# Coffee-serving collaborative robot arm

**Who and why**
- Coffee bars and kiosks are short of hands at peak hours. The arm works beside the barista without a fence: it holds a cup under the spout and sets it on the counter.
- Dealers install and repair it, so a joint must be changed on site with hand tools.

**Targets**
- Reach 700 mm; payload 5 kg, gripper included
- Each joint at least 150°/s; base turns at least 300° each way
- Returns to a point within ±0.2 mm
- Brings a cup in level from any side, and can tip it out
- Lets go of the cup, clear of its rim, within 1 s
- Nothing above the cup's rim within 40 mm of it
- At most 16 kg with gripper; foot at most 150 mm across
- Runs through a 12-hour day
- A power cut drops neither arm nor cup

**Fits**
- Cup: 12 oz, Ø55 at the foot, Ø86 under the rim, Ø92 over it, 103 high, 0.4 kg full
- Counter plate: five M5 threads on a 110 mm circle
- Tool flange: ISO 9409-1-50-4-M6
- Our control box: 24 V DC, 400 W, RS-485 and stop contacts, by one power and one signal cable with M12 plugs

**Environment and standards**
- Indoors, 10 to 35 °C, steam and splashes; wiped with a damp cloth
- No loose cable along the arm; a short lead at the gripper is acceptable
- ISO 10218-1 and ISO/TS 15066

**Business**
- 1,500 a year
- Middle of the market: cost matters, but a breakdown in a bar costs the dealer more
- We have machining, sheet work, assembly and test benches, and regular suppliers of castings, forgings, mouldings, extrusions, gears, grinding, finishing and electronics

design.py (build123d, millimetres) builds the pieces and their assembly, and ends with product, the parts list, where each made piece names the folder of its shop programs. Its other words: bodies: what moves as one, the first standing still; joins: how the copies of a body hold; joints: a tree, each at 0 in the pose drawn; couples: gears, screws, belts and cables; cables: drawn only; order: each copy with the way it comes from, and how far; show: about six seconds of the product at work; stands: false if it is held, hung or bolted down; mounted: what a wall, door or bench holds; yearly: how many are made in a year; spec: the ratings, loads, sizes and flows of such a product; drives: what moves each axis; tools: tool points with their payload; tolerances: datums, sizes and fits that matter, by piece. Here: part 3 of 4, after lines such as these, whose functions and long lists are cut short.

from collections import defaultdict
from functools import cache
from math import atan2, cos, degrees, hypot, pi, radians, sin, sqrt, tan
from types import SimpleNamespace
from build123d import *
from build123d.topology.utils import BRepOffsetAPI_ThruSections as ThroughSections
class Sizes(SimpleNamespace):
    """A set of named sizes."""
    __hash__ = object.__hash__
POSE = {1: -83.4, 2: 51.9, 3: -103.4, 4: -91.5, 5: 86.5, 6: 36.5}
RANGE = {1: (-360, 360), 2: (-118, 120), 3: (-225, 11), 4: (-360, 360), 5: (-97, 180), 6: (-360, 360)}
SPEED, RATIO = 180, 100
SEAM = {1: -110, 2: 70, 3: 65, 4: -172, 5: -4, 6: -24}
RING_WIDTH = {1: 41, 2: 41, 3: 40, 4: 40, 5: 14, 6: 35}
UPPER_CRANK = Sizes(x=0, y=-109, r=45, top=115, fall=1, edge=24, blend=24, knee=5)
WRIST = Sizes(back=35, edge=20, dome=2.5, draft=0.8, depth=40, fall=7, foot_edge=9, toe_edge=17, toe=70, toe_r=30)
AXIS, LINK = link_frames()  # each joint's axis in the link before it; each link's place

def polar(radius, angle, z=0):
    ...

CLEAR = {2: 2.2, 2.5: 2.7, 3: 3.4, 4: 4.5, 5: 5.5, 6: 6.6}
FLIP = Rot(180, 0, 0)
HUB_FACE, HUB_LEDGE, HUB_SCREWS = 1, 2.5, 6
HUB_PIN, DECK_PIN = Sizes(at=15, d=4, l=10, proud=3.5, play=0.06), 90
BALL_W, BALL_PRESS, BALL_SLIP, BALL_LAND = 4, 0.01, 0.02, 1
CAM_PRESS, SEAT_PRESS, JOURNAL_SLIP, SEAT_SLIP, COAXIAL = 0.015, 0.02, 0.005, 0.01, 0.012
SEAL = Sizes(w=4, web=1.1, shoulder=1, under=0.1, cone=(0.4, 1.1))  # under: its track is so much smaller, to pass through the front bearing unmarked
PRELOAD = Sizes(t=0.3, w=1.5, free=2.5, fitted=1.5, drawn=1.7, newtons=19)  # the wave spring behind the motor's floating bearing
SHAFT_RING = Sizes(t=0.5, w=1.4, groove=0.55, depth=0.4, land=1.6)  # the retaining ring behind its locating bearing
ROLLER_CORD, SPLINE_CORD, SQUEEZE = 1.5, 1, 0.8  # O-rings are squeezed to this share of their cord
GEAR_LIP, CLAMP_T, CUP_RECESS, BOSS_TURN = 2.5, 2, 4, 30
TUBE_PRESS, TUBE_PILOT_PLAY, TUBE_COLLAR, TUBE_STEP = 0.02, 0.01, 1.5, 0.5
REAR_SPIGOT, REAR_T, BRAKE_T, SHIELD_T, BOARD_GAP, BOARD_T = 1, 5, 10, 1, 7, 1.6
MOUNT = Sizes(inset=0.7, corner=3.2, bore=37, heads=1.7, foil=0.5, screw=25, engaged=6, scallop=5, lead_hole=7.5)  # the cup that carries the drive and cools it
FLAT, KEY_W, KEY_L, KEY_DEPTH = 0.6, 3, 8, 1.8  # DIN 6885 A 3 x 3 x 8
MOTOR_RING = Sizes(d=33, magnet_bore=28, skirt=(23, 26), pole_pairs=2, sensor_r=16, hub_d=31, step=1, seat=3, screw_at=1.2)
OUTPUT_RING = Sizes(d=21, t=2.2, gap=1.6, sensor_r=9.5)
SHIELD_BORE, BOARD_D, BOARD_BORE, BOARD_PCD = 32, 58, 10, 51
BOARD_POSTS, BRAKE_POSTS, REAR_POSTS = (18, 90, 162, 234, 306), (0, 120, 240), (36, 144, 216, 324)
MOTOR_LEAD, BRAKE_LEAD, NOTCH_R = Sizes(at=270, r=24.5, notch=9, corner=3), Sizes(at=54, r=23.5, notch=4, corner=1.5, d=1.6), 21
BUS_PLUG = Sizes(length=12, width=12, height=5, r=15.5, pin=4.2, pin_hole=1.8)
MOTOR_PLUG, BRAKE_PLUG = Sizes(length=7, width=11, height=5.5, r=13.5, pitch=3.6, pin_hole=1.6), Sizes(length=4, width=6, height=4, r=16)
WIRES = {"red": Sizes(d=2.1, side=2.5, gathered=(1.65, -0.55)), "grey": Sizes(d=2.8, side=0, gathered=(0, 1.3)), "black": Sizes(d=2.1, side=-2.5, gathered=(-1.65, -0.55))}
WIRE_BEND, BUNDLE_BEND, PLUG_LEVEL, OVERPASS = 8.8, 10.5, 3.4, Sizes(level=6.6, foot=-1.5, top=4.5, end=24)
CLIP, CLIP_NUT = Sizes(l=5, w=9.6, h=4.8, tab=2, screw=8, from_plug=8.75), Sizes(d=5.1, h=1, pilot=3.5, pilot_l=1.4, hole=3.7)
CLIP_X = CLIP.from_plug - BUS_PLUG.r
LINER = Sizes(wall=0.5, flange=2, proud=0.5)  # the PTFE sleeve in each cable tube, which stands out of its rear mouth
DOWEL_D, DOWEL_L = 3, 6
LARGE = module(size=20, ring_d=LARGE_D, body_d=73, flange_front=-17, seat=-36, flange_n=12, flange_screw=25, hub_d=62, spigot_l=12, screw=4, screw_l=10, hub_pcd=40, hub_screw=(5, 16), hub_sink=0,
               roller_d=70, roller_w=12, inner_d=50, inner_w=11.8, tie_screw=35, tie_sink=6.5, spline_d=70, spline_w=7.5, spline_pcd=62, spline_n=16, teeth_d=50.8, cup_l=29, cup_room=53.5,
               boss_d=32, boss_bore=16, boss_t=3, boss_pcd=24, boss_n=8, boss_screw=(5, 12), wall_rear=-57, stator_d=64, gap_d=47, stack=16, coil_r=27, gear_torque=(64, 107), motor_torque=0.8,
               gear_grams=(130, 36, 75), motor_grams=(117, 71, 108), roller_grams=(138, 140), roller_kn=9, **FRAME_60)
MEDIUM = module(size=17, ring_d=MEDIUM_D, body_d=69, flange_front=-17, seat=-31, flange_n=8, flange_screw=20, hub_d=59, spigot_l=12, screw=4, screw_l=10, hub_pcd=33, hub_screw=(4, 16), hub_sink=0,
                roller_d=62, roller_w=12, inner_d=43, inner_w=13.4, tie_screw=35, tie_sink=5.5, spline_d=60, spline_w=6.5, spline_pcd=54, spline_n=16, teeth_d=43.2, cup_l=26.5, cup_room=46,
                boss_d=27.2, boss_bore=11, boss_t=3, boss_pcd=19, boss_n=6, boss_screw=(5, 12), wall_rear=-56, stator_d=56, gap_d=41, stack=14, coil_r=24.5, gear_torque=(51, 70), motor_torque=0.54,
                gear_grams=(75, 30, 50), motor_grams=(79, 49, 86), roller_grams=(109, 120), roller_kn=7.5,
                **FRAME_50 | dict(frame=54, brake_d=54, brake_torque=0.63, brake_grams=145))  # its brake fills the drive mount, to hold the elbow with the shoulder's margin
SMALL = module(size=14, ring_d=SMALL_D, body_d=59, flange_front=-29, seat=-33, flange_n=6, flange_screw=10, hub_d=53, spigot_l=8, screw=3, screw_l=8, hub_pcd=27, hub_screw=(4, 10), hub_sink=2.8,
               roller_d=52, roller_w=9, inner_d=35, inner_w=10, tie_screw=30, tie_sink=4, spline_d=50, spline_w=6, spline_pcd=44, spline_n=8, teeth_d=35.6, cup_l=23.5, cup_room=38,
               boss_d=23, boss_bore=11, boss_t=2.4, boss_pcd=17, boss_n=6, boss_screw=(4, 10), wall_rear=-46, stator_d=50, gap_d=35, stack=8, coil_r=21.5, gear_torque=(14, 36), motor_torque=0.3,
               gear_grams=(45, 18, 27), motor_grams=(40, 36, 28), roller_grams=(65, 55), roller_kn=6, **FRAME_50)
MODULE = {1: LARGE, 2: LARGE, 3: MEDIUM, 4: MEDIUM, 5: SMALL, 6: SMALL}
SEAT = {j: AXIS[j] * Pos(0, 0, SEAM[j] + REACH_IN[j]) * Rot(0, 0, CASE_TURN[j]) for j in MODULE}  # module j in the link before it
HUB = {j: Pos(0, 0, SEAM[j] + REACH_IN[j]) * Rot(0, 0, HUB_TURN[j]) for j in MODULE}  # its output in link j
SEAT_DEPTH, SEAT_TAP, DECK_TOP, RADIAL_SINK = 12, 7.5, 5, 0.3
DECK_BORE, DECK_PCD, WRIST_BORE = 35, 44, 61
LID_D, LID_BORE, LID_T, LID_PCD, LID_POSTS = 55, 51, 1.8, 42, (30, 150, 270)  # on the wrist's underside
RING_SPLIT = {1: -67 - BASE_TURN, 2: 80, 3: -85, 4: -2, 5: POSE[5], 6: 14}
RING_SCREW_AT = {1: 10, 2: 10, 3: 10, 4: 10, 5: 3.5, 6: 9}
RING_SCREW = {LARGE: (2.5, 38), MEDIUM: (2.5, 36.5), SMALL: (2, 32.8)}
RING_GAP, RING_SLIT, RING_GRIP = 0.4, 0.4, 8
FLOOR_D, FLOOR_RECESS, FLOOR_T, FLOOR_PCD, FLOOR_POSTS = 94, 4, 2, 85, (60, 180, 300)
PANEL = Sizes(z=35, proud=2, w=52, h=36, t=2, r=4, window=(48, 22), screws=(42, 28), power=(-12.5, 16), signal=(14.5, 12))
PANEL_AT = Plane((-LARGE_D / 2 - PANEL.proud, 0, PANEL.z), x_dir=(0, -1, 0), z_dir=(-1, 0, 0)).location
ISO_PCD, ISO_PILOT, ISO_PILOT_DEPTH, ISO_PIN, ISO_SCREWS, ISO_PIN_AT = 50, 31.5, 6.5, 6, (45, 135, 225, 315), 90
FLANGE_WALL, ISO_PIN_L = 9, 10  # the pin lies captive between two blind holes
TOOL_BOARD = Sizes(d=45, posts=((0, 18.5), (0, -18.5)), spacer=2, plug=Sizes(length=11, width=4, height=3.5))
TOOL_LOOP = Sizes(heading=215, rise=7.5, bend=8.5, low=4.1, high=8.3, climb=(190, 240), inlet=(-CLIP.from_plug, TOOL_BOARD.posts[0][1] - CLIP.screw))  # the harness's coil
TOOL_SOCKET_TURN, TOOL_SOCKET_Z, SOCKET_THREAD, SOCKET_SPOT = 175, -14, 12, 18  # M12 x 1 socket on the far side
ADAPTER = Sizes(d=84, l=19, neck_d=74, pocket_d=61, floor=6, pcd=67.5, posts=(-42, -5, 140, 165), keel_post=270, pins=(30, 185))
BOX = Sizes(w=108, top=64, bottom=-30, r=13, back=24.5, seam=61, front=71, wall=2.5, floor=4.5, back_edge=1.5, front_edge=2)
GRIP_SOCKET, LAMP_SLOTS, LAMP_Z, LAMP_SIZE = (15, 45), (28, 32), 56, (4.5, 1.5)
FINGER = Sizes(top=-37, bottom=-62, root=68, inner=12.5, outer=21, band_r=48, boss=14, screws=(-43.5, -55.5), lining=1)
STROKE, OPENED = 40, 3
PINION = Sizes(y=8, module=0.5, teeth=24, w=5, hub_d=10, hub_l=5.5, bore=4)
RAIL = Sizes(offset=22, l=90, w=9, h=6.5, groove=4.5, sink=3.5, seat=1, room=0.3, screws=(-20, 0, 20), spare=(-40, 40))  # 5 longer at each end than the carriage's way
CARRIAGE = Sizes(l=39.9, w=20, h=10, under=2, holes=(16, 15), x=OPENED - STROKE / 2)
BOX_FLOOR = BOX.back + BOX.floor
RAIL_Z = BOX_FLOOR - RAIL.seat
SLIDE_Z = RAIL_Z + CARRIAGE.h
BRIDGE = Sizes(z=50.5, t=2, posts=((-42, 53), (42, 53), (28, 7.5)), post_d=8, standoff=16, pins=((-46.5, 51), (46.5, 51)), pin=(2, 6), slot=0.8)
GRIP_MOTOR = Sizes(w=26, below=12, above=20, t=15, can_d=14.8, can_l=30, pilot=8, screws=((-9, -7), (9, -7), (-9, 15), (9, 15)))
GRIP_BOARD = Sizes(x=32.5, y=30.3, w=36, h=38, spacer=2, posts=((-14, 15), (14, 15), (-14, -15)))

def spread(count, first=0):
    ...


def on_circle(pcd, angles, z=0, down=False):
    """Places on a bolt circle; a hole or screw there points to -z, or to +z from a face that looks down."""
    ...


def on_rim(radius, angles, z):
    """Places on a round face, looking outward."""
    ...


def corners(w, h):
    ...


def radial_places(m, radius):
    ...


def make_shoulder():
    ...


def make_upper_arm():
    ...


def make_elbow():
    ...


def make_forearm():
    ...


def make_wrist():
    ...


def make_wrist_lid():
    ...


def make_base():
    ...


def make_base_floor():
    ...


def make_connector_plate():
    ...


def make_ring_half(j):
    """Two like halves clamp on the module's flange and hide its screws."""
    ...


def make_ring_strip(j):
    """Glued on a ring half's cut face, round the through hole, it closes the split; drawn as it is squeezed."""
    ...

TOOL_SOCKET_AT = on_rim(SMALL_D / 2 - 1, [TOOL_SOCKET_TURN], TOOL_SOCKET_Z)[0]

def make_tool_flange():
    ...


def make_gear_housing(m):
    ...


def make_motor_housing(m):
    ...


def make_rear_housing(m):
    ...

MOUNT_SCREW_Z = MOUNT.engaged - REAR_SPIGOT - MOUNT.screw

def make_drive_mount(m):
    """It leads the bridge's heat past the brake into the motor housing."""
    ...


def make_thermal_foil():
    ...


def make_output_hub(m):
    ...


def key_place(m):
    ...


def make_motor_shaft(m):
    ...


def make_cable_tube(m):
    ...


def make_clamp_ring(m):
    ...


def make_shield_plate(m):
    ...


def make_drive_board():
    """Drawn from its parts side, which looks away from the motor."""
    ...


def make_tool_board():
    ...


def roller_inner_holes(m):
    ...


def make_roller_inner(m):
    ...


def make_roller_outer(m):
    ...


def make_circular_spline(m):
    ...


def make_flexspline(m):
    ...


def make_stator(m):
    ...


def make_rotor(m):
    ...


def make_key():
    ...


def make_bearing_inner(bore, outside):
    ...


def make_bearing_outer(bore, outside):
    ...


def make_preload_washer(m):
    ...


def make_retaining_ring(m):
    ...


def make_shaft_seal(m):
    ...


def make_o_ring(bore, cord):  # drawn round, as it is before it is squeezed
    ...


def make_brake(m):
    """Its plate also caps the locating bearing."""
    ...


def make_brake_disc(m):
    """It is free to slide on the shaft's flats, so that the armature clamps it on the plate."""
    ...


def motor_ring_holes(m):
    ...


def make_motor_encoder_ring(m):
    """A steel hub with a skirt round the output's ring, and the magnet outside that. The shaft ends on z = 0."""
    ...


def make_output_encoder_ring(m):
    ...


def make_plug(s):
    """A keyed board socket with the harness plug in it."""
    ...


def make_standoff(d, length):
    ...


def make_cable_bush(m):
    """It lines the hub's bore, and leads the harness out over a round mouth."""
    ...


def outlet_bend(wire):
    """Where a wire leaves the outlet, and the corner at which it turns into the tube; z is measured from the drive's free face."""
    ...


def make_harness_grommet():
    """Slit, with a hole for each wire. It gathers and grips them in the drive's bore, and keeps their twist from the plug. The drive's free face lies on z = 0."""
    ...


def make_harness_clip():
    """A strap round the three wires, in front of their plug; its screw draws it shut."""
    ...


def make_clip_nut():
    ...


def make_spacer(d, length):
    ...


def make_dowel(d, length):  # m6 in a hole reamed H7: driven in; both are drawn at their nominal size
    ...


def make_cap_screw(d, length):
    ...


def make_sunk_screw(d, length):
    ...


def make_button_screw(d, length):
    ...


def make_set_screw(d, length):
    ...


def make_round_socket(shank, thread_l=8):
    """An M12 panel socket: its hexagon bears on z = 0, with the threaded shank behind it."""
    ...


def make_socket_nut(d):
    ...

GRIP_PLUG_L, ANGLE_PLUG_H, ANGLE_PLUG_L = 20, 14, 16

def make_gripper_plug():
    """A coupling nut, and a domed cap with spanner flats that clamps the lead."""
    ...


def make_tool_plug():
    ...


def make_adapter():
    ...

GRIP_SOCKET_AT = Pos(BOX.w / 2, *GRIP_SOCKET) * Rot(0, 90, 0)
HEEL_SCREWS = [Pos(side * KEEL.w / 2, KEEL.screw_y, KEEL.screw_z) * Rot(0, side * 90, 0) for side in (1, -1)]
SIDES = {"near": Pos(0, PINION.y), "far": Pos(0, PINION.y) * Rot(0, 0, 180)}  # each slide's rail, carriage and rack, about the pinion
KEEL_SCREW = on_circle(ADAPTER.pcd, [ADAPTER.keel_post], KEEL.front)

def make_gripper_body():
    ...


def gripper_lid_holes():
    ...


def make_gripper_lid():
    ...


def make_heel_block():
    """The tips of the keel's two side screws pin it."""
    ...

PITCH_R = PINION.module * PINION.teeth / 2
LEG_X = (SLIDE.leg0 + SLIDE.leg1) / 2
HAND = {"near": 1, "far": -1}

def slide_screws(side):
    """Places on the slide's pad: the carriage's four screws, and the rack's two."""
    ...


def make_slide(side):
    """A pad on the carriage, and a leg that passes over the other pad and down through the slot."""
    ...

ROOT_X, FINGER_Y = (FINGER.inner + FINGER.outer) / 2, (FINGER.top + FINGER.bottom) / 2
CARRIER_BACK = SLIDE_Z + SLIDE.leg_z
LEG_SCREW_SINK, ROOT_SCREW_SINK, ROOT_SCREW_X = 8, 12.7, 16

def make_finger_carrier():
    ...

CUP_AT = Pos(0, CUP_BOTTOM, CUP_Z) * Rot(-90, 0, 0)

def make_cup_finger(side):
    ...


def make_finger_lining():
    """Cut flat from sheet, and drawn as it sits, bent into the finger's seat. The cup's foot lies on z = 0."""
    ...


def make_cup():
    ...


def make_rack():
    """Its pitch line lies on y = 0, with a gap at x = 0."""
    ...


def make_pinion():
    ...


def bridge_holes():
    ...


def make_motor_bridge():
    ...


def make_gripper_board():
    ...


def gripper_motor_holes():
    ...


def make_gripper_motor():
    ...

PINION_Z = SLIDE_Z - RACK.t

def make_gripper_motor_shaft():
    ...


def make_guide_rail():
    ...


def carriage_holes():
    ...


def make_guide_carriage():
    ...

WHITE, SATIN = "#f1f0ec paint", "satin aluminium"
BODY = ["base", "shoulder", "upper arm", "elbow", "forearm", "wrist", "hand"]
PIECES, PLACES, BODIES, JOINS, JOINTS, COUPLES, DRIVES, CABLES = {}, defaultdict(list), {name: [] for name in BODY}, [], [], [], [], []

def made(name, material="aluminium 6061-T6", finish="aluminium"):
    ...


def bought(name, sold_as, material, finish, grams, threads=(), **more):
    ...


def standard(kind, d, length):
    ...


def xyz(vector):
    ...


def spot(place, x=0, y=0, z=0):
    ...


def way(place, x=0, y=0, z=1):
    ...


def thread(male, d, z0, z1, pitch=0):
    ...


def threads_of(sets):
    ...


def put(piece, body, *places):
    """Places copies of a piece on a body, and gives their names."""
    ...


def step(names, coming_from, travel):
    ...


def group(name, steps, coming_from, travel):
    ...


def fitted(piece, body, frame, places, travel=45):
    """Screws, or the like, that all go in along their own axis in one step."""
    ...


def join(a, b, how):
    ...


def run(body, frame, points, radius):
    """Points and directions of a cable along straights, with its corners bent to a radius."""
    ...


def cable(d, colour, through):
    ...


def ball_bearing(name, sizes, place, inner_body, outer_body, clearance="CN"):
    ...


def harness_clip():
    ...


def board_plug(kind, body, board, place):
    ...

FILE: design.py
def joint_module(j):
    """Builds module j on the bench. Gives its steps and its gear housing."""
    m, case, hub = MODULE[j], LINK[j - 1] * SEAT[j], LINK[j] * HUB[j]
    fixed, moving, fast = BODY[j - 1], BODY[j], f"J{j} rotor"
    front, rear, at = way(case), way(case, z=-1), lambda z: case * Pos(0, 0, z)
    gear = f"strain wave reducer, high-torque cup set {m.size}, {RATIO} to 1, {m.gear_torque[0]} N m mean, {m.gear_torque[1]} N m peak, hollow wave generator"
    motor = f"frameless torque motor {m.stator_d} x {m.stack}, bore {m.rotor_bore}, {m.motor_torque} N m, 24 V {m.amps} A"
    roller = f"bolted crossed roller bearing {m.boss_bore} x {m.roller_d} x {m.roller_w + CUP_RECESS}, sealed, static {m.roller_kn} kN and {m.roller_kn * m.inner_d / 2:.0f} N m of tilt"
    holding = f"thin spring-applied brake {m.brake_torque} N m, 24 V 6 W, bore {m.tail_d}, {m.brake_d} x {BRAKE_T}"

    gear_housing = put(made(f"Gear housing {m.size}"), fixed, case)
    motor_housing = put(made(f"Motor housing {m.size}"), fixed, case)
    rear_housing = put(made(f"Rear housing {m.stator_d}"), fixed, at(m.rear_front))
    shaft = put(made(f"Motor shaft {m.size}", "steel C45", "bright steel"), fast, case)
    output_hub = put(made(f"Output hub {m.size}", "aluminium 7075-T6"), moving, hub)
    tube = put(made(f"Cable tube {m.size}", "stainless steel 304", "stainless steel"), moving, hub)
    clamp = put(made(f"Clamp ring {m.size}", "steel C45", "blackened steel"), moving, hub * Pos(0, 0, m.cup_bottom - m.boss_t))
    shield = put(made(f"Shield plate {m.frame}", "steel DC01", "zinc steel"), fixed, at(m.shield_rear))
    mount = put(made(f"Drive mount {m.stator_d}"), fixed, at(m.rear_front))
    foil = put(made("Thermal foil", "silicone", "grey rubber"), fixed, at(m.board_front + MOUNT.foil) * FLIP)
    board = put(made("Drive board", "FR4", "green plastic"), fixed, at(m.board_front) * FLIP)

    spline = put(bought(f"Circular spline {m.size}", gear, "cast iron", "grey steel", m.gear_grams[0]), fixed, case)
    cup = put(bought(f"Flexspline {m.size}", gear, "alloy steel", "bright steel", m.gear_grams[1]), moving, hub)
    cam = put(bought(f"Wave generator {m.size}", gear, "bearing steel", "bright steel", m.gear_grams[2]), fast, case)
    stator = put(bought(f"Stator {m.size}", motor, "laminated silicon steel", "steel", m.motor_grams[0]), fixed, case)
    windings = put(bought(f"Windings {m.size}", motor, "copper, potted", "copper", m.motor_grams[1]), fixed, case)
    rotor = put(bought(f"Rotor {m.size}", motor, "steel ring with neodymium magnets", "nickel", m.motor_grams[2]), fast, case)
    outer = put(bought(f"Crossed roller outer ring {m.size}", roller, "bearing steel", "bright steel", m.roller_grams[0]), fixed, case)
    inner = put(bought(f"Crossed roller inner ring {m.size}", roller, "bearing steel", "bright steel", m.roller_grams[1], threads_of(roller_inner_holes(m))), moving, hub)
    brake = put(bought(f"Brake {m.frame}", holding, "mild steel S235", "zinc steel", m.brake_grams), fixed, at(m.brake_front))
    disc = put(bought(f"Brake disc {m.frame}", holding, "steel hub with linings", "black plastic", 12), fast, at(m.brake_front))
    key = put(bought("Rotor key", f"parallel key DIN 6885 A {KEY_W} x {KEY_W} x {KEY_L}", "steel C45", "steel", 0.5), fast, case * key_place(m))
    seal = put(bought(f"Shaft seal {m.seal[0]}", f"rotary shaft seal {m.seal[0]} x {m.seal[1]} x {SEAL.w}, nbr", "rubber NBR", "black rubber", 2), fixed, at(m.seal_rear))
    spline_seal, roller_seal = (put(bought(f"O-ring {bore:g}", f"ORING {bore:g}x{cord}", "rubber NBR", "black rubber", 0.3), fixed, at(z))
                                for bore, cord, z in ((m.spline_d, SPLINE_CORD, (m.case_rear + m.motor_front) / 2), (m.roller_d - 2.5, ROLLER_CORD, m.roller_rear + 1)))
    motor_ring = put(bought(f"Motor encoder ring {m.tail_d}", f"sintered neodymium encoder ring {MOTOR_RING.d} on a steel hub, {MOTOR_RING.pole_pairs} pole pairs, bore {m.tail_d - MOTOR_RING.step}",
                            "steel", "blackened steel", m.ring_grams, threads_of(motor_ring_holes(m))), fast, at(m.shaft_rear))
    output_ring = put(bought(f"Output encoder ring {m.tube_d}", f"sintered neodymium encoder ring {OUTPUT_RING.d} on a steel hub, 1 pole pair, bore {m.tube_d - TUBE_STEP}, absolute", "steel", "blackened steel", 4),
                      moving, at(m.magnet_face))
    washer = put(bought(f"Preload washer {m.ball[1]}", f"wave washer {m.ball[0]} x {PRELOAD.w} x {PRELOAD.t}, {m.waves} waves, free height {PRELOAD.free}, {PRELOAD.newtons} N at {PRELOAD.fitted}",
                        "spring steel", "blackened steel", 0.3, flexible=True), fast, at(m.ball_rear - PRELOAD.drawn))
    shaft_ring = put(bought(f"Retaining ring {m.ball[0]}", f"light external circlip without lugs, shaft {m.ball[0]} x {SHAFT_RING.t}", "spring steel", "blackened steel", 0.4, flexible=True),
                     fast, at(m.brake_front))
    bush = put(bought(f"Cable bush {m.size}", f"flanged cable bush {m.hub_bore} x {m.bush_l:g}, round mouth", "PA6", "white plastic", 1), moving, hub * Pos(0, 0, HUB_FACE))
    liner = put(bought(f"Tube liner {m.size}", f"PTFE sleeve {m.tube_bore} x {LINER.wall}, cut to length, one end flanged", "PTFE", "white plastic", round(m.tube_bore * -m.magnet_face / 330, 1)), moving, hub)
    pin = fitted(standard("Dowel", HUB_PIN.d, HUB_PIN.l), moving, hub, on_rim(m.hub_d / 2 + HUB_PIN.proud - HUB_PIN.l, [HUB_PIN.at], m.pin_z), 15) if j != 5 else \
        fitted(standard("Dowel", DOWEL_D, DOWEL_L), moving, hub, on_circle(DECK_PCD, [DECK_PIN], HUB_FACE - DOWEL_L / 2), 15)
    grommet = put(bought("Harness grommet", f"slit strain relief grommet for three wires, hole {BOARD_BORE} x {BOARD_T}", "rubber NBR", "black rubber", 0.3), fixed, at(m.board_rear))
    clip_at = at(m.board_rear - CLIP_NUT.h) * Pos(CLIP_X, 0) * Rot(0, 180, 0)
    clip = put(harness_clip(), fixed, clip_at)
    nut = put(bought("Clip nut", f"surface-mount solder nut M2.5, {CLIP_NUT.d} x {CLIP_NUT.h}", "brass", "nickel", 0.2, [thread(False, 2.5, CLIP_NUT.h, -CLIP_NUT.pilot_l)]),
              fixed, clip_at * Pos(0, CLIP.screw, -CLIP_NUT.h))
    front_ball, rear_ball = (ball_bearing(m.ball_name, m.ball, at(z), fast, fixed, "C3") for z in (m.ball_rear, m.brake_front))
    tube_balls = [ball_bearing(m.tube_ball_name, m.tube_ball, at(z), moving, fast) for z in (m.spline_front - BALL_W, m.shaft_rear)]

    # glue: retaining compound, each seat in the open; the pressed wave generator and front bearing take it too. The key and the flat carry the torque.
    # The cable tube only slides through its bearings, so the gear comes apart again
    for a, b, how in ((stator, motor_housing, "glue"), (rotor, shaft, "glue"), (cam, shaft, "press"), (front_ball[1:], motor_housing, "press"), (tube_balls[0][1:], shaft, "glue"),
                      (tube_balls[1][1:], shaft, "glue"), (rear_ball, shaft, "press"), (tube, inner, "press"), (output_ring, tube, "press"), (seal, motor_housing, "press"),
                      (bush, output_hub, "press"), (pin["put"], output_hub, "press"), (grommet, board, "snap"), (nut, board, "solder")):
        join(a, b, how)
    axis = {"type": "hinge", "on": fixed, "at": spot(case), "axis": front}
    JOINTS.append({"name": f"J{j}", "moves": moving, "range": [round(end - POSE[j], 1) for end in RANGE[j]], **axis})
    JOINTS.append({"name": fast, "moves": fast, **axis})
    COUPLES.append({"follows": fast, "drive": f"J{j}", "ratio": -RATIO, "between": cam + cup, "unit": True})
    DRIVES.append({"joint": f"J{j}", "by": stator + rotor, "rated": m.rated, "peak": m.peak, "speed": SPEED, "brake": True})
    for side, colour in zip((-1, 0, 1), ("red", "yellow", "black")):
        y, level = side * (m.lead_d + 0.1), m.board_rear - MOTOR_PLUG.height / 2
        rise = [(m.coil_r, y, m.rear_front + 1)] + [(m.coil_r, y, m.brake_front), (MOTOR_LEAD.r, y, m.shield_rear)] * (m.coil_r != MOTOR_LEAD.r)
        cable(m.lead_d, colour, run(fixed, case * Rot(0, 0, MOTOR_LEAD.at), [*rise, (MOTOR_LEAD.r, y, level), (MOTOR_PLUG.r + MOTOR_PLUG.length / 2, y, level)], 3.1 * m.lead_d))
    level = m.board_rear - BRAKE_PLUG.height / 2
    cable(BRAKE_LEAD.d, "blue", run(fixed, case * Rot(0, 0, BRAKE_LEAD.at), [(BRAKE_LEAD.r - 0.7, 0, m.brake_front - BRAKE_T), (BRAKE_LEAD.r, 0, level),
                                                                             (BRAKE_PLUG.r + BRAKE_PLUG.length / 2, 0, level)], 3.1 * BRAKE_LEAD.d))

    plugs = [board_plug(kind, fixed, board, at(m.board_rear) * Rot(0, 0, angle) * Pos(r, 0) * FLIP)
             for kind, angle, r in (("Bus plug", 0, BUS_PLUG.r), ("Bus plug", 0, -BUS_PLUG.r), ("Motor plug", MOTOR_LEAD.at, MOTOR_PLUG.r), ("Brake plug", BRAKE_LEAD.at, BRAKE_PLUG.r))]
    return [
        {"put": motor_housing}, step(front_ball, rear, 45), step(stator + windings, rear, 45),
        # The rear bearing is pressed on by its inner ring. The whole rotor then slides into the front bearing, on a mandrel through the shaft
        *group(f"shaft {j}", [{"put": shaft}, step(tube_balls[1], rear, 15), step(key, way(case, 1, 0, 0), 10), step(rotor, front, 50),
                              *group(f"rear {j}", [{"put": rear_housing}, step(rear_ball, rear, 10)], rear, 35), step(shaft_ring, rear, 20), step(brake + disc, rear, 30), step(shield, rear, 20),
                              fitted(standard("Button screw", 2.5, 16), fixed, case, on_circle(m.brake_pcd, BRAKE_POSTS, m.shield_rear, down=True)), step(motor_ring, rear, 20),
                              fitted(standard("Set screw", 2, 3), fast, at(m.shaft_rear), on_rim(m.tail_d / 2 - FLAT + 3, [180], MOTOR_RING.screw_at), 25), step(washer, front, 25)], rear, 60),
        step(mount, rear, 30), fitted(standard("Cap screw", 2, MOUNT.screw), fixed, at(m.rear_front), on_circle(m.rear_pcd, REAR_POSTS, MOUNT_SCREW_Z, down=True)),
        # The seal's lip passes clear over the flat. The shaft's rear end stands on a post while the wave generator is pressed on
        step(seal, front, 20), step(cam, front, 20), step(tube_balls[0], front, 15), step(spline, front, 20), step(spline_seal, front, 15), step(gear_housing, front, 20), step(roller_seal, front, 20),
        *group(f"output {j}", [{"put": inner + outer}, step(tube, front, 105), step(cup, rear, 95), step(clamp, rear, 95),
                               fitted(standard("Cap screw", *m.boss_screw), moving, hub, on_circle(m.boss_pcd, spread(m.boss_n, BOSS_TURN), m.cup_bottom - m.boss_t - CLAMP_T, down=True), 95)], front, 110),
        fitted(standard("Cap screw", 3, m.tie_screw), fixed, case, on_circle(m.spline_pcd, spread(m.spline_n), m.roller_front - m.tie_sink), 55),
        step(liner, front, 105), *group(f"hub {j}", [{"put": output_hub}, step(bush, front, 15), pin], front, 20),
        fitted(standard("Cap screw", *m.hub_screw), moving, hub, on_circle(m.hub_pcd, spread(HUB_SCREWS), HUB_FACE - m.hub_sink)),
        step(output_ring, rear, 15), step(foil, rear, 15), *group(f"drive {j}", [{"put": board}, step(nut, rear, 10), *plugs, step(grommet, rear, 15)], rear, 20),
        fitted(standard("Button screw", 2.5, 6), fixed, case, on_circle(BOARD_PCD, BOARD_POSTS, m.board_rear, down=True)), step(clip, rear, 15),
        fitted(standard("Button screw", 2.5, 5), fixed, clip_at, [Pos(0, CLIP.screw, CLIP.tab)])], gear_housing


def centring_fits(m):
    """The faces that centre the wave generator in the circular spline. Their bands lie on the sizes as drawn;
    on the nominal sizes, the pilots are H6 and h6, and the bearings' seats M6 in front and H6 behind."""
    fit = lambda d, z, band: {"at": xyz((d / 2, 0, z)), "size": band}
    bore = lambda d, z, band: {**fit(d, z, band), "position": COAXIAL}
    housing = lambda face, pilot, *bores: {"general": "ISO 2768-mK", "datums": [xyz(face), pilot["at"]], "features": [pilot, *bores]}
    return {f"Motor housing {m.size}": housing((m.teeth_d / 2, 0, m.spline_rear), bore(m.spline_d, m.spline_rear + 1, "H6"),
                                               bore(m.ball[1] - SEAT_PRESS, m.ball_rear + BALL_W / 2, "H6"), bore(m.stator_d, m.rear_front, "H6")),
            f"Rear housing {m.stator_d}": housing((m.rear_pcd / 2, 0, -REAR_SPIGOT), fit(m.stator_d - BALL_SLIP, -REAR_SPIGOT / 2, [0, BALL_SLIP]),
                                                  bore(m.ball[1] + SEAT_SLIP, BALL_W / 2 - REAR_T, "JS6"))}


def joint_ring(j, gear_housing):
    m, fixed = MODULE[j], BODY[j - 1]
    piece, (d, x) = made(f"Ring half {m.ring_d}x{RING_WIDTH[j]}", finish=SATIN), RING_SCREW[m]
    places = [LINK[j - 1] * AXIS[j] * Pos(0, 0, SEAM[j]) * Rot(0, 0, RING_SPLIT[j] + turn) for turn in (0, 180)]
    halves = [put(piece, fixed, place) for place in places]
    soft = made(f"Ring strip {m.ring_d}x{RING_WIDTH[j]}", "rubber NBR", "grey rubber")
    strips = [put(soft, fixed, place) for place in places]
    rings = [group(f"{half[0]} with strip", [{"put": half}, step(strip, way(place, 0, 1, 0), 15)], way(place, 0, -1, 0), 50) for half, strip, place in zip(halves, strips, places)]
    if j in (2, 3, 4):  # the half that faces a crank goes on from the free side, and is slid round
        crank_side = Vector(way(LINK[3]) if j == 4 else way(LINK[j] * HUB[j], *polar(1, HUB_PIN.at)))
        rings.sort(key=lambda ring: -crank_side.dot(Vector(ring[1]["from"])))
        rings[0][1].update({"turn": {"at": spot(places[0]), "axis": way(places[0]), "angle": 180}, "from": rings[1][1]["from"]})
    for half, strip in zip(halves, strips):
        join(half, gear_housing, "clamp")  # the two cross screws draw the halves on to the flange
        join(strip, half, "glue")
    return rings[0] + rings[1] + [fitted(standard("Cap screw", d, 12), fixed, place, [Pos(x, -RING_GRIP, -RING_SCREW_AT[j]) * Rot(90, 0, 0)], 25) for place in places]


def panel_socket(name, sold_as, d, grams, *for_plug):
    return bought(name, sold_as, "nickel-plated brass", "chrome", grams, [thread(True, d, 0, -8, 1), *for_plug])


def base_fittings():
    frame = LINK[0] * PANEL_AT
    steps = [{"put": put(made("Connector plate", "aluminium 5052-H32", "black paint"), "base", frame)}]
    for name, sold_as, (x, d) in (("Power socket", "round panel socket M12, L-coded, shank M16 x 1, 4 pins, 63 V, 16 A a pin", PANEL.power),
                                  ("Signal socket", "keyed round panel socket M12 x 1, 4 pins, 60 V, 4 A a pin", PANEL.signal)):
        nut = bought(name + " nut", f"panel nut M{d} x 1", "brass", "nickel", d / 5, [thread(False, d, 0, 3, 1)])
        steps += [fitted(panel_socket(name, sold_as, d, d), "base", frame, [Pos(x, 0, PANEL.t)], 20), fitted(nut, "base", frame, [Pos(x, 0) * FLIP], 15)]
    return [*group("panel", steps, way(frame), 30), fitted(standard("Button screw", 3, 6), "base", frame, [Pos(x, y, PANEL.t) for x, y in corners(*PANEL.screws)]),
            step(put(made("Base floor", "aluminium 5052-H32"), "base", LINK[0] * Pos(0, 0, FLOOR_RECESS - FLOOR_T)), [0, 0, -1], 20),
            fitted(standard("Button screw", 3, 6), "base", LINK[0], on_circle(FLOOR_PCD, FLOOR_POSTS, FLOOR_RECESS - FLOOR_T, down=True))]


def tool_socket():
    return panel_socket("Tool socket", "keyed round screw-in socket M12 x 1, 12 pins, 30 V, 1.5 A a pin", SOCKET_THREAD, 12, thread(True, SOCKET_THREAD, 8, 2, 1))


def spacer(d, length):
    return bought(f"Spacer {d}", f"spacer sleeve {CLEAR[d]} x {2 * d:g} x {length}", "PA6", "white plastic", 0.1)


TOOL_PLUGS = {"Bus plug": Pos(*TOOL_LOOP.inlet), "Tool plug": Rot(0, 0, TOOL_SOCKET_TURN) * Pos(18.5, 0) * Rot(0, 0, 90)}
TOOL_BOARD_Z = -FLANGE_WALL - TOOL_BOARD.spacer


def tool_flange():
    frame, posts = LINK[6], lambda z: [Pos(x, y, z) * FLIP for x, y in TOOL_BOARD.posts]
    board = put(made("Tool board", "FR4", "green plastic"), "hand", frame * Pos(0, 0, TOOL_BOARD_Z) * FLIP)
    plugs = [board_plug(kind, "hand", board, frame * Pos(0, 0, TOOL_BOARD_Z - BOARD_T) * p * FLIP) for kind, p in TOOL_PLUGS.items()]
    cable(2.5, "grey", run("hand", frame * TOOL_SOCKET_AT, [(0, 0, -10), (0, 0, -16)], 0))
    return [{"put": put(made("Tool flange", finish=SATIN), "hand", frame)}, fitted(tool_socket(), "hand", frame, [TOOL_SOCKET_AT]), fitted(spacer(2.5, TOOL_BOARD.spacer), "hand", frame, posts(-FLANGE_WALL)),
            *group("tool board", [{"put": board}, *plugs], way(frame, z=-1), 40), fitted(standard("Button screw", 2.5, 8), "hand", frame, posts(TOOL_BOARD_Z - BOARD_T)[1:]),
            fitted(harness_clip(), "hand", frame, [Pos(0, TOOL_LOOP.inlet[1], TOOL_BOARD_Z - BOARD_T) * Rot(0, 180, 0)]),
            fitted(standard("Button screw", 2.5, 10), "hand", frame, posts(TOOL_BOARD_Z - BOARD_T - CLIP.tab)[:1])]


def arm():
    steps = [{"put": put(made("Base", "aluminium A356", WHITE), "base", LINK[0])}]
    for j, m in MODULE.items():
        case, hub = LINK[j - 1] * SEAT[j], LINK[j] * HUB[j]
        bench, gear_housing = joint_module(j)
        dowel = fitted(standard("Dowel", DOWEL_D, DOWEL_L), BODY[j - 1], case, on_circle(m.flange_pcd, [m.dowel_at], m.seat - DOWEL_L / 2), 15)
        join(dowel["put"], [BODY[j - 1].capitalize() + "-1"], "press")
        steps += [dowel, *group(f"module {j}", bench, way(case), 100),
                  fitted(standard("Cap screw", 3, m.flange_screw), BODY[j - 1], case, on_circle(m.flange_pcd, spread(m.flange_n), m.flange_front))]
        if j == 1:
            steps += base_fittings()
        if j == 6:
            steps += group("flange", tool_flange(), way(hub), 40)
        else:
            steps.append(step(put(made(BODY[j].capitalize(), "aluminium A356", WHITE), BODY[j], LINK[j]), way(hub), 170))
        if j == 5:
            steps += [fitted(standard("Cap screw", 3, 10), "wrist", hub, on_circle(DECK_PCD, spread(HUB_SCREWS), DECK_TOP)),
                      fitted(made("Wrist lid", "ABS", "#f1f0ec plastic"), "wrist", LINK[5], [Pos(0, 0, WRIST.depth)]),
                      fitted(standard("Cap screw", 2, 5), "wrist", hub, on_circle(LID_PCD, LID_POSTS, DECK_TOP + LID_T))]
        else:
            steps += [fitted(standard("Sunk screw", m.screw, m.screw_l), BODY[j], hub, [p], 25) for p in radial_places(m, m.spigot_d / 2 - RADIAL_SINK)]
        steps += joint_ring(j, gear_housing)
    return steps


GRIP_PLUGS = (Pos(6, -13), Pos(-14, 2) * Rot(0, 0, 90))  # both on the board's upper face, in the open until the lid goes on
GRIP_LOOP = Sizes(y=4.5, z=66)  # the supply lead rises beside the board, and comes down into its plug
GRIP_BOARD_AT = Pos(GRIP_BOARD.x, GRIP_BOARD.y, BRIDGE.z + BRIDGE.t + GRIP_BOARD.spacer)


def gripper():
    frame, out, deck = LINK[6], way(LINK[6]), BRIDGE.z + BRIDGE.t
    guide, drive = f"profile rail and carriage miniature 9, long carriage, rail {RAIL.l} long, 2.55 kN", "worm gear motor 24 V 0.25 A, 80 rpm, 0.25 N m, self-locking, with encoder"
    pin = fitted(standard("Dowel", ISO_PIN, ISO_PIN_L), "hand", frame, on_circle(ISO_PCD, [ISO_PIN_AT], -ISO_PILOT_DEPTH), 15)
    join(pin["put"], ["Tool flange-1"], "press")
    adapter_pins = fitted(standard("Dowel", DOWEL_D, DOWEL_L), "hand", frame, on_circle(ADAPTER.pcd, ADAPTER.pins, BOX.back - DOWEL_L / 2), 15)
    bridge_pins = fitted(standard("Dowel", *BRIDGE.pin), "hand", frame, [Pos(x, y, deck - BRIDGE.pin[1]) for x, y in BRIDGE.pins], 25)
    for pins, holder in ((adapter_pins, "Adapter-1"), (bridge_pins, "Gripper body-1")):
        for name in pins["put"]:
            join([name], [holder], "press")
    adapter = [pin, fitted(made("Adapter", finish=WHITE), "hand", frame, [Location()]), fitted(standard("Cap screw", 6, 14), "hand", frame, on_circle(ISO_PCD, ISO_SCREWS, ADAPTER.floor)), adapter_pins]
    steps = [{"put": put(made("Gripper body", finish=WHITE), "hand", frame)}, step(put(made("Heel block", "ABS", "#f1f0ec plastic"), "hand", frame), way(frame, z=-1), 25),
             *[fitted(standard("Cap screw", 3, 16), "hand", frame, [p * Pos(0, 0, -3.2)]) for p in HEEL_SCREWS], fitted(tool_socket(), "hand", frame, [GRIP_SOCKET_AT]), bridge_pins]
    pinion = put(made("Pinion", "brass C360", "brass"), "pinion", frame * Pos(0, PINION.y, PINION_Z))
    fingers, slides = [], {}
    for side, place in SIDES.items():
        body, rail_at, (carriage_screws, rack_screws) = f"{side} finger", frame * place * Pos(0, -RAIL.offset, RAIL_Z), slide_screws(side)
        rail = put(bought("Guide rail", guide, "stainless steel", "bright steel", 34), "hand", rail_at)
        carriage = put(bought("Guide carriage", guide, "stainless steel", "bright steel", 26, threads_of(carriage_holes())), body, rail_at * Pos(CARRIAGE.x, 0))
        rack = put(made("Rack", "steel C45", "blackened steel"), body, frame * place * Pos(0, -PITCH_R, SLIDE_Z))
        slide = put(made(f"{side.capitalize()} slide", "aluminium 7075-T6"), body, frame)
        covered, free = (fitted(standard("Cap screw", 3, 6), "hand", rail_at, [Pos(x, 0, RAIL.h - RAIL.sink) for x in pair]) for pair in (RAIL.screws[:2], RAIL.screws[2:]))
        steps += [step(rail + carriage, out, 50), free, {**covered, "aside": {carriage[0]: way(rail_at, STROKE + 0.5, 0, 0)}},
                  *group(f"{side} slide", [{"put": slide}, step(rack, way(frame, z=-1), 15),
                                           fitted(standard("Cap screw", 2, 8), body, frame, [p * Pos(0, 0, -2) for p in rack_screws])], out, 40),
                  fitted(standard("Cap screw", 3, 5), body, frame, [p * Pos(0, 0, -3) for p in carriage_screws])]
        slides[side] = list(BODIES[body])
        lining = put(made("Finger lining", "rubber NBR", "black rubber"), body, frame * CUP_AT * Rot(0, 0, 90 - 90 * HAND[side]))
        join(lining, [f"{side.capitalize()} cup finger-1"], "glue")
        carrier_at = frame * Pos(0, FINGER_Y) * Rot(0, 0, 90 - 90 * HAND[side]) * Pos(0, -FINGER_Y)
        fingers += [*group(body, [{"put": put(made("Finger carrier", finish=WHITE), body, carrier_at)},
                                  fitted(made(f"{side.capitalize()} cup finger", "PA6-GF30", "#f1f0ec plastic"), body, frame, [Location()]),
                                  fitted(standard("Cap screw", 3, 20), body, carrier_at, [Pos(ROOT_SCREW_X, y, CARRIER_BACK + ROOT_SCREW_SINK) * FLIP for y in FINGER.screws]),
                                  step(lining, way(frame, -HAND[side], 0, 0), 20)], out, 60),
                    fitted(standard("Cap screw", 3, 16), body, carrier_at, [Pos(LEG_X, y, FINGER.root - LEG_SCREW_SINK) for y in FINGER.screws])]
        JOINTS.append({"name": body, "type": "slide", "on": "hand", "moves": body, "at": spot(rail_at), "axis": way(rail_at, 1, 0, 0), "range": [-OPENED, STROKE - OPENED]})
        COUPLES.append({"follows": body, "drive": "grip", "ratio": radians(PITCH_R), "between": rack + pinion})
    motor_at = frame * Pos(0, PINION.y, deck)
    motor = put(bought("Gripper motor", drive, "zinc and steel", "zinc steel", 60, threads_of(gripper_motor_holes())), "hand", motor_at)
    shaft = put(bought("Gripper motor shaft", drive, "steel", "bright steel", 3), "pinion", motor_at)
    JOINTS.append({"name": "grip", "type": "hinge", "on": "hand", "moves": "pinion", "at": spot(motor_at), "axis": out, "range": [round(degrees(v / PITCH_R), 1) for v in (-OPENED, STROKE - OPENED)]})
    DRIVES.append({"joint": "grip", "by": motor + shaft, "rated": 0.25, "peak": 0.29, "speed": 480})  # 21 N a finger, and 24 N at the board's current limit
    board, posts = put(made("Gripper board", "FR4", "green plastic"), "hand", frame * GRIP_BOARD_AT), lambda z: [GRIP_BOARD_AT * Pos(x, y, z) for x, y in GRIP_BOARD.posts]
    plugs = [board_plug("Tool plug", "hand", board, frame * GRIP_BOARD_AT * p * Pos(0, 0, BOARD_T)) for p in GRIP_PLUGS]
    standoff = bought("Standoff M3", f"hexagon standoff M3 x {BRIDGE.standoff}, male and female", "brass", "brass", 4, [thread(True, 3, 0, -6), thread(False, 3, BRIDGE.standoff, BRIDGE.standoff - 7.2)])
    lead = [bought(name, f"circular connector plug M12 A, 12 pins, {kind}", "nickel-plated brass", "chrome", 14, [thread(False, SOCKET_THREAD, 3, 8, 1)])
            for name, kind in (("Gripper lead plug", "straight"), ("Flange lead plug", "angled"))]
    opened = {name: way(frame, HAND[side] * 2 * pi * PINION.module, 0, 0) for side in SIDES for name in slides[side]}  # two teeth further, to let the pinion by
    bridge, lowered = group("gripper drive", [
        {"put": put(made("Motor bridge", "aluminium 5052-H32"), "hand", frame * Pos(0, 0, BRIDGE.z))}, step(motor + shaft, out, 30),
        fitted(standard("Sunk screw", 2, 6), "hand", frame * Pos(0, 0, BRIDGE.z), bridge_holes()[0].places), step(pinion, way(frame, z=-1), 25),
        fitted(standard("Set screw", 3, 3), "pinion", frame * Pos(0, PINION.y, PINION_Z), on_rim(PINION.bore / 2 + 2.49, [0], PINION.w + PINION.hub_l / 2), 10),
        fitted(spacer(2, GRIP_BOARD.spacer), "hand", frame, posts(-GRIP_BOARD.spacer)), *group("gripper board", [{"put": board}, *plugs], out, 25),
        fitted(standard("Cap screw", 2, 6), "hand", frame, posts(BOARD_T))], out, 50)
    steps += [bridge, {**lowered, "aside": opened}, fitted(standoff, "hand", frame, [Pos(x, y, deck) for x, y in BRIDGE.posts]), *fingers]
    return adapter + [
        *group("gripper", steps, out, 50), fitted(standard("Sunk screw", 3, 10), "hand", frame, on_circle(ADAPTER.pcd, ADAPTER.posts, BOX_FLOOR)),
        fitted(standard("Cap screw", 3, 20), "hand", frame, [p * Pos(0, 0, -3.2) for p in KEEL_SCREW]), fitted(made("Gripper lid", finish=WHITE), "hand", frame, [Location()]),
        fitted(standard("Sunk screw", 3, 8), "hand", frame, gripper_lid_holes()[0].places),
        fitted(lead[0], "hand", frame, [GRIP_SOCKET_AT], 20), fitted(lead[1], "hand", frame, [TOOL_SOCKET_AT], 20)]


# The way of the harness through each link, from the cable tube of its own joint to the next drive's inlet. Its bows give the slack for the joint's
# twist, and let the next module be plugged in and clipped at the link's mouth. The wires are threaded singly, and their contacts then go into the plugs
HARNESS = {1: [(0, 0, -94), (30, -4, -72)], 2: [(0, 0, 94), (0, UPPER_CRANK.y, 94), (0, UPPER_CRANK.y, 0), (8, -168, -8), (31, -236, -27)], 3: [(0, 0, 84), (24, 67, 84)],
           4: [(0, 0, -143), (23, 20, -125), (-27, 51, -112), (22, 76, -75)], 5: [(0, 0, 28), (-31, -6, 29), (-22, 22, 29), (24, 25, 29)]}
ARRIVAL = {1: (32, OVERPASS.level), 2: (38, 1), 3: (40, -2), 4: (84, OVERPASS.level), 5: (38, OVERPASS.level), 6: (42, OVERPASS.level)}  # the last bend before each drive: radius, level


def tool_loop():
    """The harness's coil in the flange: it bends out of the hub, runs once round over the hub's face, climbs over itself, and turns in to the clip.
    It doubles the length that takes the last joint's twist, and pulls out far enough to plug the tool board in before the flange goes on."""
    s, y, low, high = TOOL_LOOP, TOOL_LOOP.inlet[1], SEAM[6] + TOOL_LOOP.low, SEAM[6] + TOOL_LOOP.high
    centre, clip_z = polar(s.rise, s.heading) + polar(s.bend, s.heading + 90), TOOL_BOARD_Z - BOARD_T - CLIP.h / 2
    r, start = centre.length + s.bend, s.heading + degrees(atan2(s.bend, s.rise)) - 360
    points = [(polar(s.rise * (1 - cos(a)), s.heading, low - s.rise * (1 - sin(a))), polar(sin(a), s.heading, cos(a))) for a in (0, pi / 4, pi / 2)]
    arcs = [(centre, s.bend, start - a, low) for a in (90, 45, 0)] + [(Vector(), r, start + (s.climb[0] - start) * k / 6, low) for k in range(1, 7)]
    arcs += [(Vector(), r, a, high) for a in (s.climb[1], 280, 320)] + [(Vector(r - y, 0), y, a, z) for a, z in ((0, high), (45, high), (90, high))]
    points += [(middle + polar(radius, angle, z), polar(1, angle + 90)) for middle, radius, angle, z in arcs]
    points += [(Vector(x, y, clip_z), (-1, 0, 0)) for x in (CLIP.l / 2, s.inlet[0] + BUS_PLUG.length / 2)]
    return [["hand", spot(LINK[6], *p), way(LINK[6], *d)] for p, d in points]


def bundle(j, middle, last, flat, untwisted):
    """Lays the three wires from drive j's outlet along a middle line, gathered, and twists them evenly to the next plug's row of poles.
    flat, untwisted: at how many points at the end they lie side by side, and take no twist."""
    outlet = LINK[j - 1] * SEAT[j] * Pos(0, 0, MODULE[j].board_rear)
    points, ways = ([Vector(p[k]) for p in middle] for k in (1, 2))
    sides, lengths = [Vector(way(outlet, 0, 1, 0))], [0]
    for before, point, behind, ahead in zip(points, points[1:], ways, ways[1:]):
        sides.append(sides[-1] - (behind + ahead) * sides[-1].dot(ahead) / (1 + behind.dot(ahead)))
        lengths.append(lengths[-1] + (point - before).length)
    twist = atan2(ways[-1].cross(sides[-1]).dot(Vector(last)), sides[-1].dot(Vector(last)))
    turns = [twist * min(length / lengths[-untwisted], 1) for length in lengths]
    sides = [side * cos(turn) + ahead.cross(side) * sin(turn) for side, ahead, turn in zip(sides, ways, turns)]
    for colour, wire in WIRES.items():
        (pole, corner), places = outlet_bend(wire), [wire.gathered] * (len(middle) - flat) + [(wire.side, 0)] * flat
        cable(wire.d, colour, run(BODY[j - 1], outlet, [pole, corner, corner + Vector(0, 0, 2 * WIRE_BEND)], WIRE_BEND)[:-1] + [
            [body, xyz(point + side * across + ahead.cross(side) * out), xyz(ahead)] for (body, *_), point, ahead, side, (across, out) in zip(middle, points, ways, sides, places)])


def inlet_way(j, side=0):
    """The harness's last bends: over drive j's outlet, and down through the clip to its inlet."""
    s = OVERPASS
    bends = [ARRIVAL[j], *[(s.end, s.level)] * (ARRIVAL[j][1] != s.level), (s.top, s.level), (s.foot, PLUG_LEVEL), (BUS_PLUG.length / 2 - BUS_PLUG.r, PLUG_LEVEL)]
    return [(SEAT[j] * Pos(x, -side, MODULE[j].board_rear - level)).position for x, level in bends]


def harness():
    for colour, wire in WIRES.items():
        (x, _), drop = (PANEL.signal, 19) if colour == "grey" else (PANEL.power, 26)
        start, onward = (PANEL_AT * Pos(x + wire.side, 0, PANEL.t - 10)).position, inlet_way(1, wire.side)
        cable(wire.d, colour, run("base", LINK[0], [start, start + Vector(12, 0, 0), (5, -wire.side, onward[0].Z - drop), onward[0] - Vector(0, 0, drop), *onward], WIRE_BEND))
    for j, m in MODULE.items():
        case, mouth = LINK[j - 1] * SEAT[j], (HUB[j] * Pos(0, 0, m.inner_front)).position
        tube = [[BODY[j - 1], spot(case, z=z), way(case)] for z in (m.brake_front, m.spline_rear)]
        if j < 6:
            onward, last = (run(BODY[j], LINK[j], bends + inlet_way(j + 1), BUNDLE_BEND) for bends in ([mouth, *HARNESS[j]], HARNESS[j][-1:]))
            bundle(j, tube + onward, way(LINK[j] * SEAT[j + 1], 0, -1, 0), len(last) - 1, len(last) - 1)
        else:
            coil = tool_loop()
            bundle(j, tube + coil, way(LINK[6], 0, -1, 0), len(coil) - 6, len(coil))
    on_plug = lambda y: (TOOL_SOCKET_AT * Pos(0, y, ANGLE_PLUG_H)).position
    tip = BOX.w / 2 + GRIP_PLUG_L
    cable(5, "black", run("hand", LINK[6], [(tip, *GRIP_SOCKET), (tip + 9, *GRIP_SOCKET), (99, 6, 20), (74, -16, 6), (35, -37, -11), (8, -43, -16), (-25, -44, -5),
                                            on_plug(ANGLE_PLUG_L + 12), on_plug(ANGLE_PLUG_L)], 15.2))
    inlet, outlet = ((GRIP_BOARD_AT * p).position for p in GRIP_PLUGS)
    inlet, loop, (y, z) = inlet + Vector(0, 0, BOARD_T + TOOL_BOARD.plug.height), GRIP_LOOP, GRIP_SOCKET
    cable(1.6, "grey", run("hand", LINK[6], [(BOX.w / 2 - 10, y, z), (inlet.X, y, z), (inlet.X, loop.y, z), (inlet.X, loop.y, loop.z), (inlet.X, inlet.Y, loop.z), inlet], 4.9))
    cable(2, "red", run("hand", LINK[6], [(x, outlet.Y, outlet.Z + BOARD_T + 2) for x in (outlet.X - TOOL_BOARD.plug.width / 2, GRIP_MOTOR.can_d / 2 - 0.3)], 0))

def cup():
    """The cup hangs in the cone of the two fingers."""
    place = LINK[6] * CUP_AT
    JOINTS.append({"name": "cup", "type": "slide", "on": "hand", "moves": "cup", "at": spot(place), "axis": way(place), "range": [0, 80], "loose": True})
    return [step(put(bought("Cup", "cold drink cup, 12 oz", "PET", "clear", 14, prop=True), "cup", place), way(place), 80)]


ORDER = arm() + gripper() + cup()
harness()


def copies(name, piece):
    return [place * piece for place in PLACES[name]]


if __name__ == "__main__":
    assembly = Compound(children=[
        *copies("Base", make_base()),  # Base
        *copies("Shoulder", make_shoulder()),  # Shoulder
        *copies("Upper arm", make_upper_arm()),  # Upper arm
        *copies("Elbow", make_elbow()),  # Elbow
        *copies("Forearm", make_forearm()),  # Forearm
        *copies("Wrist", make_wrist()),  # Wrist
        *copies("Gear housing 20", make_gear_housing(LARGE)),  # Gear housing 20
        *copies("Motor housing 20", make_motor_housing(LARGE)),  # Motor housing 20
        *copies("Rear housing 64", make_rear_housing(LARGE)),  # Rear housing 64
        *copies("Motor shaft 20", make_motor_shaft(LARGE)),  # Motor shaft 20
        *copies("Output hub 20", make_output_hub(LARGE)),  # Output hub 20
        *copies("Cable tube 20", make_cable_tube(LARGE)),  # Cable tube 20
        *copies("Clamp ring 20", make_clamp_ring(LARGE)),  # Clamp ring 20
        *copies("Shield plate 60", make_shield_plate(LARGE)),  # Shield plate 60
        *copies("Drive mount 64", make_drive_mount(LARGE)),  # Drive mount 64
        *copies("Drive mount 56", make_drive_mount(MEDIUM)),  # Drive mount 56
        *copies("Drive mount 50", make_drive_mount(SMALL)),  # Drive mount 50
        *copies("Thermal foil", make_thermal_foil()),  # Thermal foil
        *copies("Drive board", make_drive_board()),  # Drive board
        *copies("Connector plate", make_connector_plate()),  # Connector plate
        *copies("Base floor", make_base_floor()),  # Base floor
        *copies("Ring half 88x41", make_ring_half(1)),  # Ring half 88x41
        *copies("Gear housing 17", make_gear_housing(MEDIUM)),  # Gear housing 17
        *copies("Motor housing 17", make_motor_housing(MEDIUM)),  # Motor housing 17
        *copies("Rear housing 56", make_rear_housing(MEDIUM)),  # Rear housing 56
        *copies("Rear housing 50", make_rear_housing(SMALL)),  # Rear housing 50
        *copies("Motor shaft 17", make_motor_shaft(MEDIUM)),  # Motor shaft 17
        *copies("Output hub 17", make_output_hub(MEDIUM)),  # Output hub 17
        *copies("Cable tube 17", make_cable_tube(MEDIUM)),  # Cable tube 17
        *copies("Clamp ring 17", make_clamp_ring(MEDIUM)),  # Clamp ring 17
        *copies("Shield plate 50", make_shield_plate(SMALL)),  # Shield plate 50
        *copies("Shield plate 54", make_shield_plate(MEDIUM)),  # Shield plate 54
        *copies("Ring strip 88x41", make_ring_strip(1)),  # Ring strip 88x41
        *copies("Ring strip 85x40", make_ring_strip(3)),  # Ring strip 85x40
        *copies("Ring strip 75x14", make_ring_strip(5)),  # Ring strip 75x14
        *copies("Ring strip 75x35", make_ring_strip(6)),  # Ring strip 75x35
        *copies("Ring half 85x40", make_ring_half(3)),  # Ring half 85x40
        *copies("Gear housing 14", make_gear_housing(SMALL)),  # Gear housing 14
        *copies("Motor housing 14", make_motor_housing(SMALL)),  # Motor housing 14
        *copies("Motor shaft 14", make_motor_shaft(SMALL)),  # Motor shaft 14
        *copies("Output hub 14", make_output_hub(SMALL)),  # Output hub 14
        *copies("Cable tube 14", make_cable_tube(SMALL)),  # Cable tube 14
        *copies("Clamp ring 14", make_clamp_ring(SMALL)),  # Clamp ring 14
        *copies("Wrist lid", make_wrist_lid()),  # Wrist lid
        *copies("Ring half 75x14", make_ring_half(5)),  # Ring half 75x14
        *copies("Tool board", make_tool_board()),  # Tool board
        *copies("Tool flange", make_tool_flange()),  # Tool flange
        *copies("Ring half 75x35", make_ring_half(6)),  # Ring half 75x35
        *copies("Adapter", make_adapter()),  # Adapter
        *copies("Gripper body", make_gripper_body()),  # Gripper body
        *copies("Heel block", make_heel_block()),  # Heel block
        *copies("Pinion", make_pinion()),  # Pinion
        *copies("Rack", make_rack()),  # Rack
        *copies("Near slide", make_slide("near")),  # Near slide
        *copies("Finger carrier", make_finger_carrier()),  # Finger carrier
        *copies("Near cup finger", make_cup_finger("near")),  # Near cup finger
        *copies("Far slide", make_slide("far")),  # Far slide
        *copies("Far cup finger", make_cup_finger("far")),  # Far cup finger
        *copies("Finger lining", make_finger_lining()),  # Finger lining
        *copies("Gripper board", make_gripper_board()),  # Gripper board
        *copies("Motor bridge", make_motor_bridge()),  # Motor bridge
        *copies("Gripper lid", make_gripper_lid()),  # Gripper lid
        *copies("Bearing 6700 inner ring", make_bearing_inner(*SMALL.tube_ball)),  # Bearing 6700 inner ring
        *copies("Bearing 6700 outer ring", make_bearing_outer(*SMALL.tube_ball)),  # Bearing 6700 outer ring
        *copies("Bearing 6702 inner ring", make_bearing_inner(*LARGE.tube_ball)),  # Bearing 6702 inner ring
        *copies("Bearing 6702 outer ring", make_bearing_outer(*LARGE.tube_ball)),  # Bearing 6702 outer ring
        *copies("Bearing 6704 inner ring", make_bearing_inner(*SMALL.ball)),  # Bearing 6704 inner ring
        *copies("Bearing 6704 outer ring", make_bearing_outer(*SMALL.ball)),  # Bearing 6704 outer ring
        *copies("Bearing 6706 inner ring", make_bearing_inner(*LARGE.ball)),  # Bearing 6706 inner ring
        *copies("Bearing 6706 outer ring", make_bearing_outer(*LARGE.ball)),  # Bearing 6706 outer ring
        *copies("Brake 50", make_brake(SMALL)),  # Brake 50
        *copies("Brake 54", make_brake(MEDIUM)),  # Brake 54
        *copies("Brake 60", make_brake(LARGE)),  # Brake 60
        *copies("Brake disc 50", make_brake_disc(SMALL)),  # Brake disc 50
        *copies("Brake disc 54", make_brake_disc(MEDIUM)),  # Brake disc 54
        *copies("Brake disc 60", make_brake_disc(LARGE)),  # Brake disc 60
        *copies("Brake plug", make_plug(BRAKE_PLUG)),  # Brake plug
        *copies("Bus plug", make_plug(BUS_PLUG)),  # Bus plug
        *copies("Button screw M2.5x10", make_button_screw(2.5, 10)),  # Button screw M2.5x10
        *copies("Button screw M2.5x16", make_button_screw(2.5, 16)),  # Button screw M2.5x16
        *copies("Button screw M2.5x5", make_button_screw(2.5, 5)),  # Button screw M2.5x5
        *copies("Button screw M2.5x6", make_button_screw(2.5, 6)),  # Button screw M2.5x6
        *copies("Button screw M2.5x8", make_button_screw(2.5, 8)),  # Button screw M2.5x8
        *copies("Button screw M3x6", make_button_screw(3, 6)),  # Button screw M3x6
        *copies("Cable bush 14", make_cable_bush(SMALL)),  # Cable bush 14
        *copies("Cable bush 17", make_cable_bush(MEDIUM)),  # Cable bush 17
        *copies("Cable bush 20", make_cable_bush(LARGE)),  # Cable bush 20
        *copies("Cap screw M2.5x12", make_cap_screw(2.5, 12)),  # Cap screw M2.5x12
        *copies("Cap screw M2x12", make_cap_screw(2, 12)),  # Cap screw M2x12
        *copies("Cap screw M2x25", make_cap_screw(2, 25)),  # Cap screw M2x25
        *copies("Cap screw M2x5", make_cap_screw(2, 5)),  # Cap screw M2x5
        *copies("Cap screw M2x6", make_cap_screw(2, 6)),  # Cap screw M2x6
        *copies("Cap screw M2x8", make_cap_screw(2, 8)),  # Cap screw M2x8
        *copies("Cap screw M3x10", make_cap_screw(3, 10)),  # Cap screw M3x10
        *copies("Cap screw M3x16", make_cap_screw(3, 16)),  # Cap screw M3x16
        *copies("Cap screw M3x20", make_cap_screw(3, 20)),  # Cap screw M3x20
        *copies("Cap screw M3x25", make_cap_screw(3, 25)),  # Cap screw M3x25
        *copies("Cap screw M3x30", make_cap_screw(3, 30)),  # Cap screw M3x30
        *copies("Cap screw M3x35", make_cap_screw(3, 35)),  # Cap screw M3x35
        *copies("Cap screw M3x5", make_cap_screw(3, 5)),  # Cap screw M3x5
        *copies("Cap screw M3x6", make_cap_screw(3, 6)),  # Cap screw M3x6
        *copies("Cap screw M4x10", make_cap_screw(4, 10)),  # Cap screw M4x10
        *copies("Cap screw M4x16", make_cap_screw(4, 16)),  # Cap screw M4x16
        *copies("Cap screw M5x12", make_cap_screw(5, 12)),  # Cap screw M5x12
        *copies("Cap screw M5x16", make_cap_screw(5, 16)),  # Cap screw M5x16
        *copies("Cap screw M6x14", make_cap_screw(6, 14)),  # Cap screw M6x14
        *copies("Circular spline 14", make_circular_spline(SMALL)),  # Circular spline 14
        *copies("Circular spline 17", make_circular_spline(MEDIUM)),  # Circular spline 17
        *copies("Circular spline 20", make_circular_spline(LARGE)),  # Circular spline 20
        *copies("Clip nut", make_clip_nut()),  # Clip nut
        *copies("Crossed roller inner ring 14", make_roller_inner(SMALL)),  # Crossed roller inner ring 14
        *copies("Crossed roller inner ring 17", make_roller_inner(MEDIUM)),  # Crossed roller inner ring 17
        *copies("Crossed roller inner ring 20", make_roller_inner(LARGE)),  # Crossed roller inner ring 20
        *copies("Crossed roller outer ring 14", make_roller_outer(SMALL)),  # Crossed roller outer ring 14
        *copies("Crossed roller outer ring 17", make_roller_outer(MEDIUM)),  # Crossed roller outer ring 17
        *copies("Crossed roller outer ring 20", make_roller_outer(LARGE)),  # Crossed roller outer ring 20
        *copies("Cup", make_cup()),  # Cup
        *copies("Dowel 2x6", make_dowel(2, 6)),  # Dowel 2x6
        *copies("Dowel 3x6", make_dowel(3, 6)),  # Dowel 3x6
        *copies("Dowel 4x10", make_dowel(4, 10)),  # Dowel 4x10
        *copies("Dowel 6x10", make_dowel(ISO_PIN, ISO_PIN_L)),  # Dowel 6x10
        *copies("Flange lead plug", make_tool_plug()),  # Flange lead plug
        *copies("Flexspline 14", make_flexspline(SMALL)),  # Flexspline 14
        *copies("Flexspline 17", make_flexspline(MEDIUM)),  # Flexspline 17
        *copies("Flexspline 20", make_flexspline(LARGE)),  # Flexspline 20
        *copies("Gripper lead plug", make_gripper_plug()),  # Gripper lead plug
        *copies("Gripper motor", make_gripper_motor()),  # Gripper motor
        *copies("Gripper motor shaft", make_gripper_motor_shaft()),  # Gripper motor shaft
        *copies("Guide carriage", make_guide_carriage()),  # Guide carriage
        *copies("Guide rail", make_guide_rail()),  # Guide rail
        *copies("Harness clip", make_harness_clip()),  # Harness clip
        *copies("Harness grommet", make_harness_grommet()),  # Harness grommet
        *copies("Motor encoder ring 19", make_motor_encoder_ring(SMALL)),  # Motor encoder ring 19
        *copies("Motor encoder ring 25", make_motor_encoder_ring(LARGE)),  # Motor encoder ring 25
        *copies("Motor plug", make_plug(MOTOR_PLUG)),  # Motor plug
        *copies("O-ring 49.5", make_o_ring(49.5, ROLLER_CORD)),  # O-ring 49.5
        *copies("O-ring 50", make_o_ring(50, SPLINE_CORD)),  # O-ring 50
        *copies("O-ring 59.5", make_o_ring(59.5, ROLLER_CORD)),  # O-ring 59.5
        *copies("O-ring 60", make_o_ring(60, SPLINE_CORD)),  # O-ring 60
        *copies("O-ring 67.5", make_o_ring(67.5, ROLLER_CORD)),  # O-ring 67.5
        *copies("O-ring 70", make_o_ring(70, SPLINE_CORD)),  # O-ring 70
        *copies("Output encoder ring 10", make_output_encoder_ring(SMALL)),  # Output encoder ring 10
        *copies("Output encoder ring 15", make_output_encoder_ring(LARGE)),  # Output encoder ring 15
        *copies("Power socket", make_round_socket(PANEL.power[1])),  # Power socket
        *copies("Power socket nut", make_socket_nut(PANEL.power[1])),  # Power socket nut
        *copies("Preload washer 27", make_preload_washer(SMALL)),  # Preload washer 27
        *copies("Preload washer 37", make_preload_washer(LARGE)),  # Preload washer 37
        *copies("Retaining ring 20", make_retaining_ring(SMALL)),  # Retaining ring 20
        *copies("Retaining ring 30", make_retaining_ring(LARGE)),  # Retaining ring 30
        *copies("Rotor 14", make_rotor(SMALL)),  # Rotor 14
        *copies("Rotor 17", make_rotor(MEDIUM)),  # Rotor 17
        *copies("Rotor 20", make_rotor(LARGE)),  # Rotor 20
        *copies("Rotor key", make_key()),  # Rotor key
        *copies("Set screw M2x3", make_set_screw(2, 3)),  # Set screw M2x3
        *copies("Set screw M3x3", make_set_screw(3, 3)),  # Set screw M3x3
        *copies("Shaft seal 20", make_shaft_seal(SMALL)),  # Shaft seal 20
        *copies("Shaft seal 28", make_shaft_seal(LARGE)),  # Shaft seal 28
        *copies("Signal socket", make_round_socket(PANEL.signal[1])),  # Signal socket
        *copies("Signal socket nut", make_socket_nut(PANEL.signal[1])),  # Signal socket nut
        *copies("Spacer 2", make_spacer(2, GRIP_BOARD.spacer)),  # Spacer 2
        *copies("Spacer 2.5", make_spacer(2.5, TOOL_BOARD.spacer)),  # Spacer 2.5
        *copies("Standoff M3", make_standoff(3, BRIDGE.standoff)),  # Standoff M3
        *copies("Stator 14", make_stator(SMALL)),  # Stator 14
        *copies("Stator 17", make_stator(MEDIUM)),  # Stator 17
        *copies("Stator 20", make_stator(LARGE)),  # Stator 20
        *copies("Sunk screw M2x6", make_sunk_screw(2, 6)),  # Sunk screw M2x6
        *copies("Sunk screw M3x10", make_sunk_screw(3, 10)),  # Sunk screw M3x10
        *copies("Sunk screw M3x8", make_sunk_screw(3, 8)),  # Sunk screw M3x8
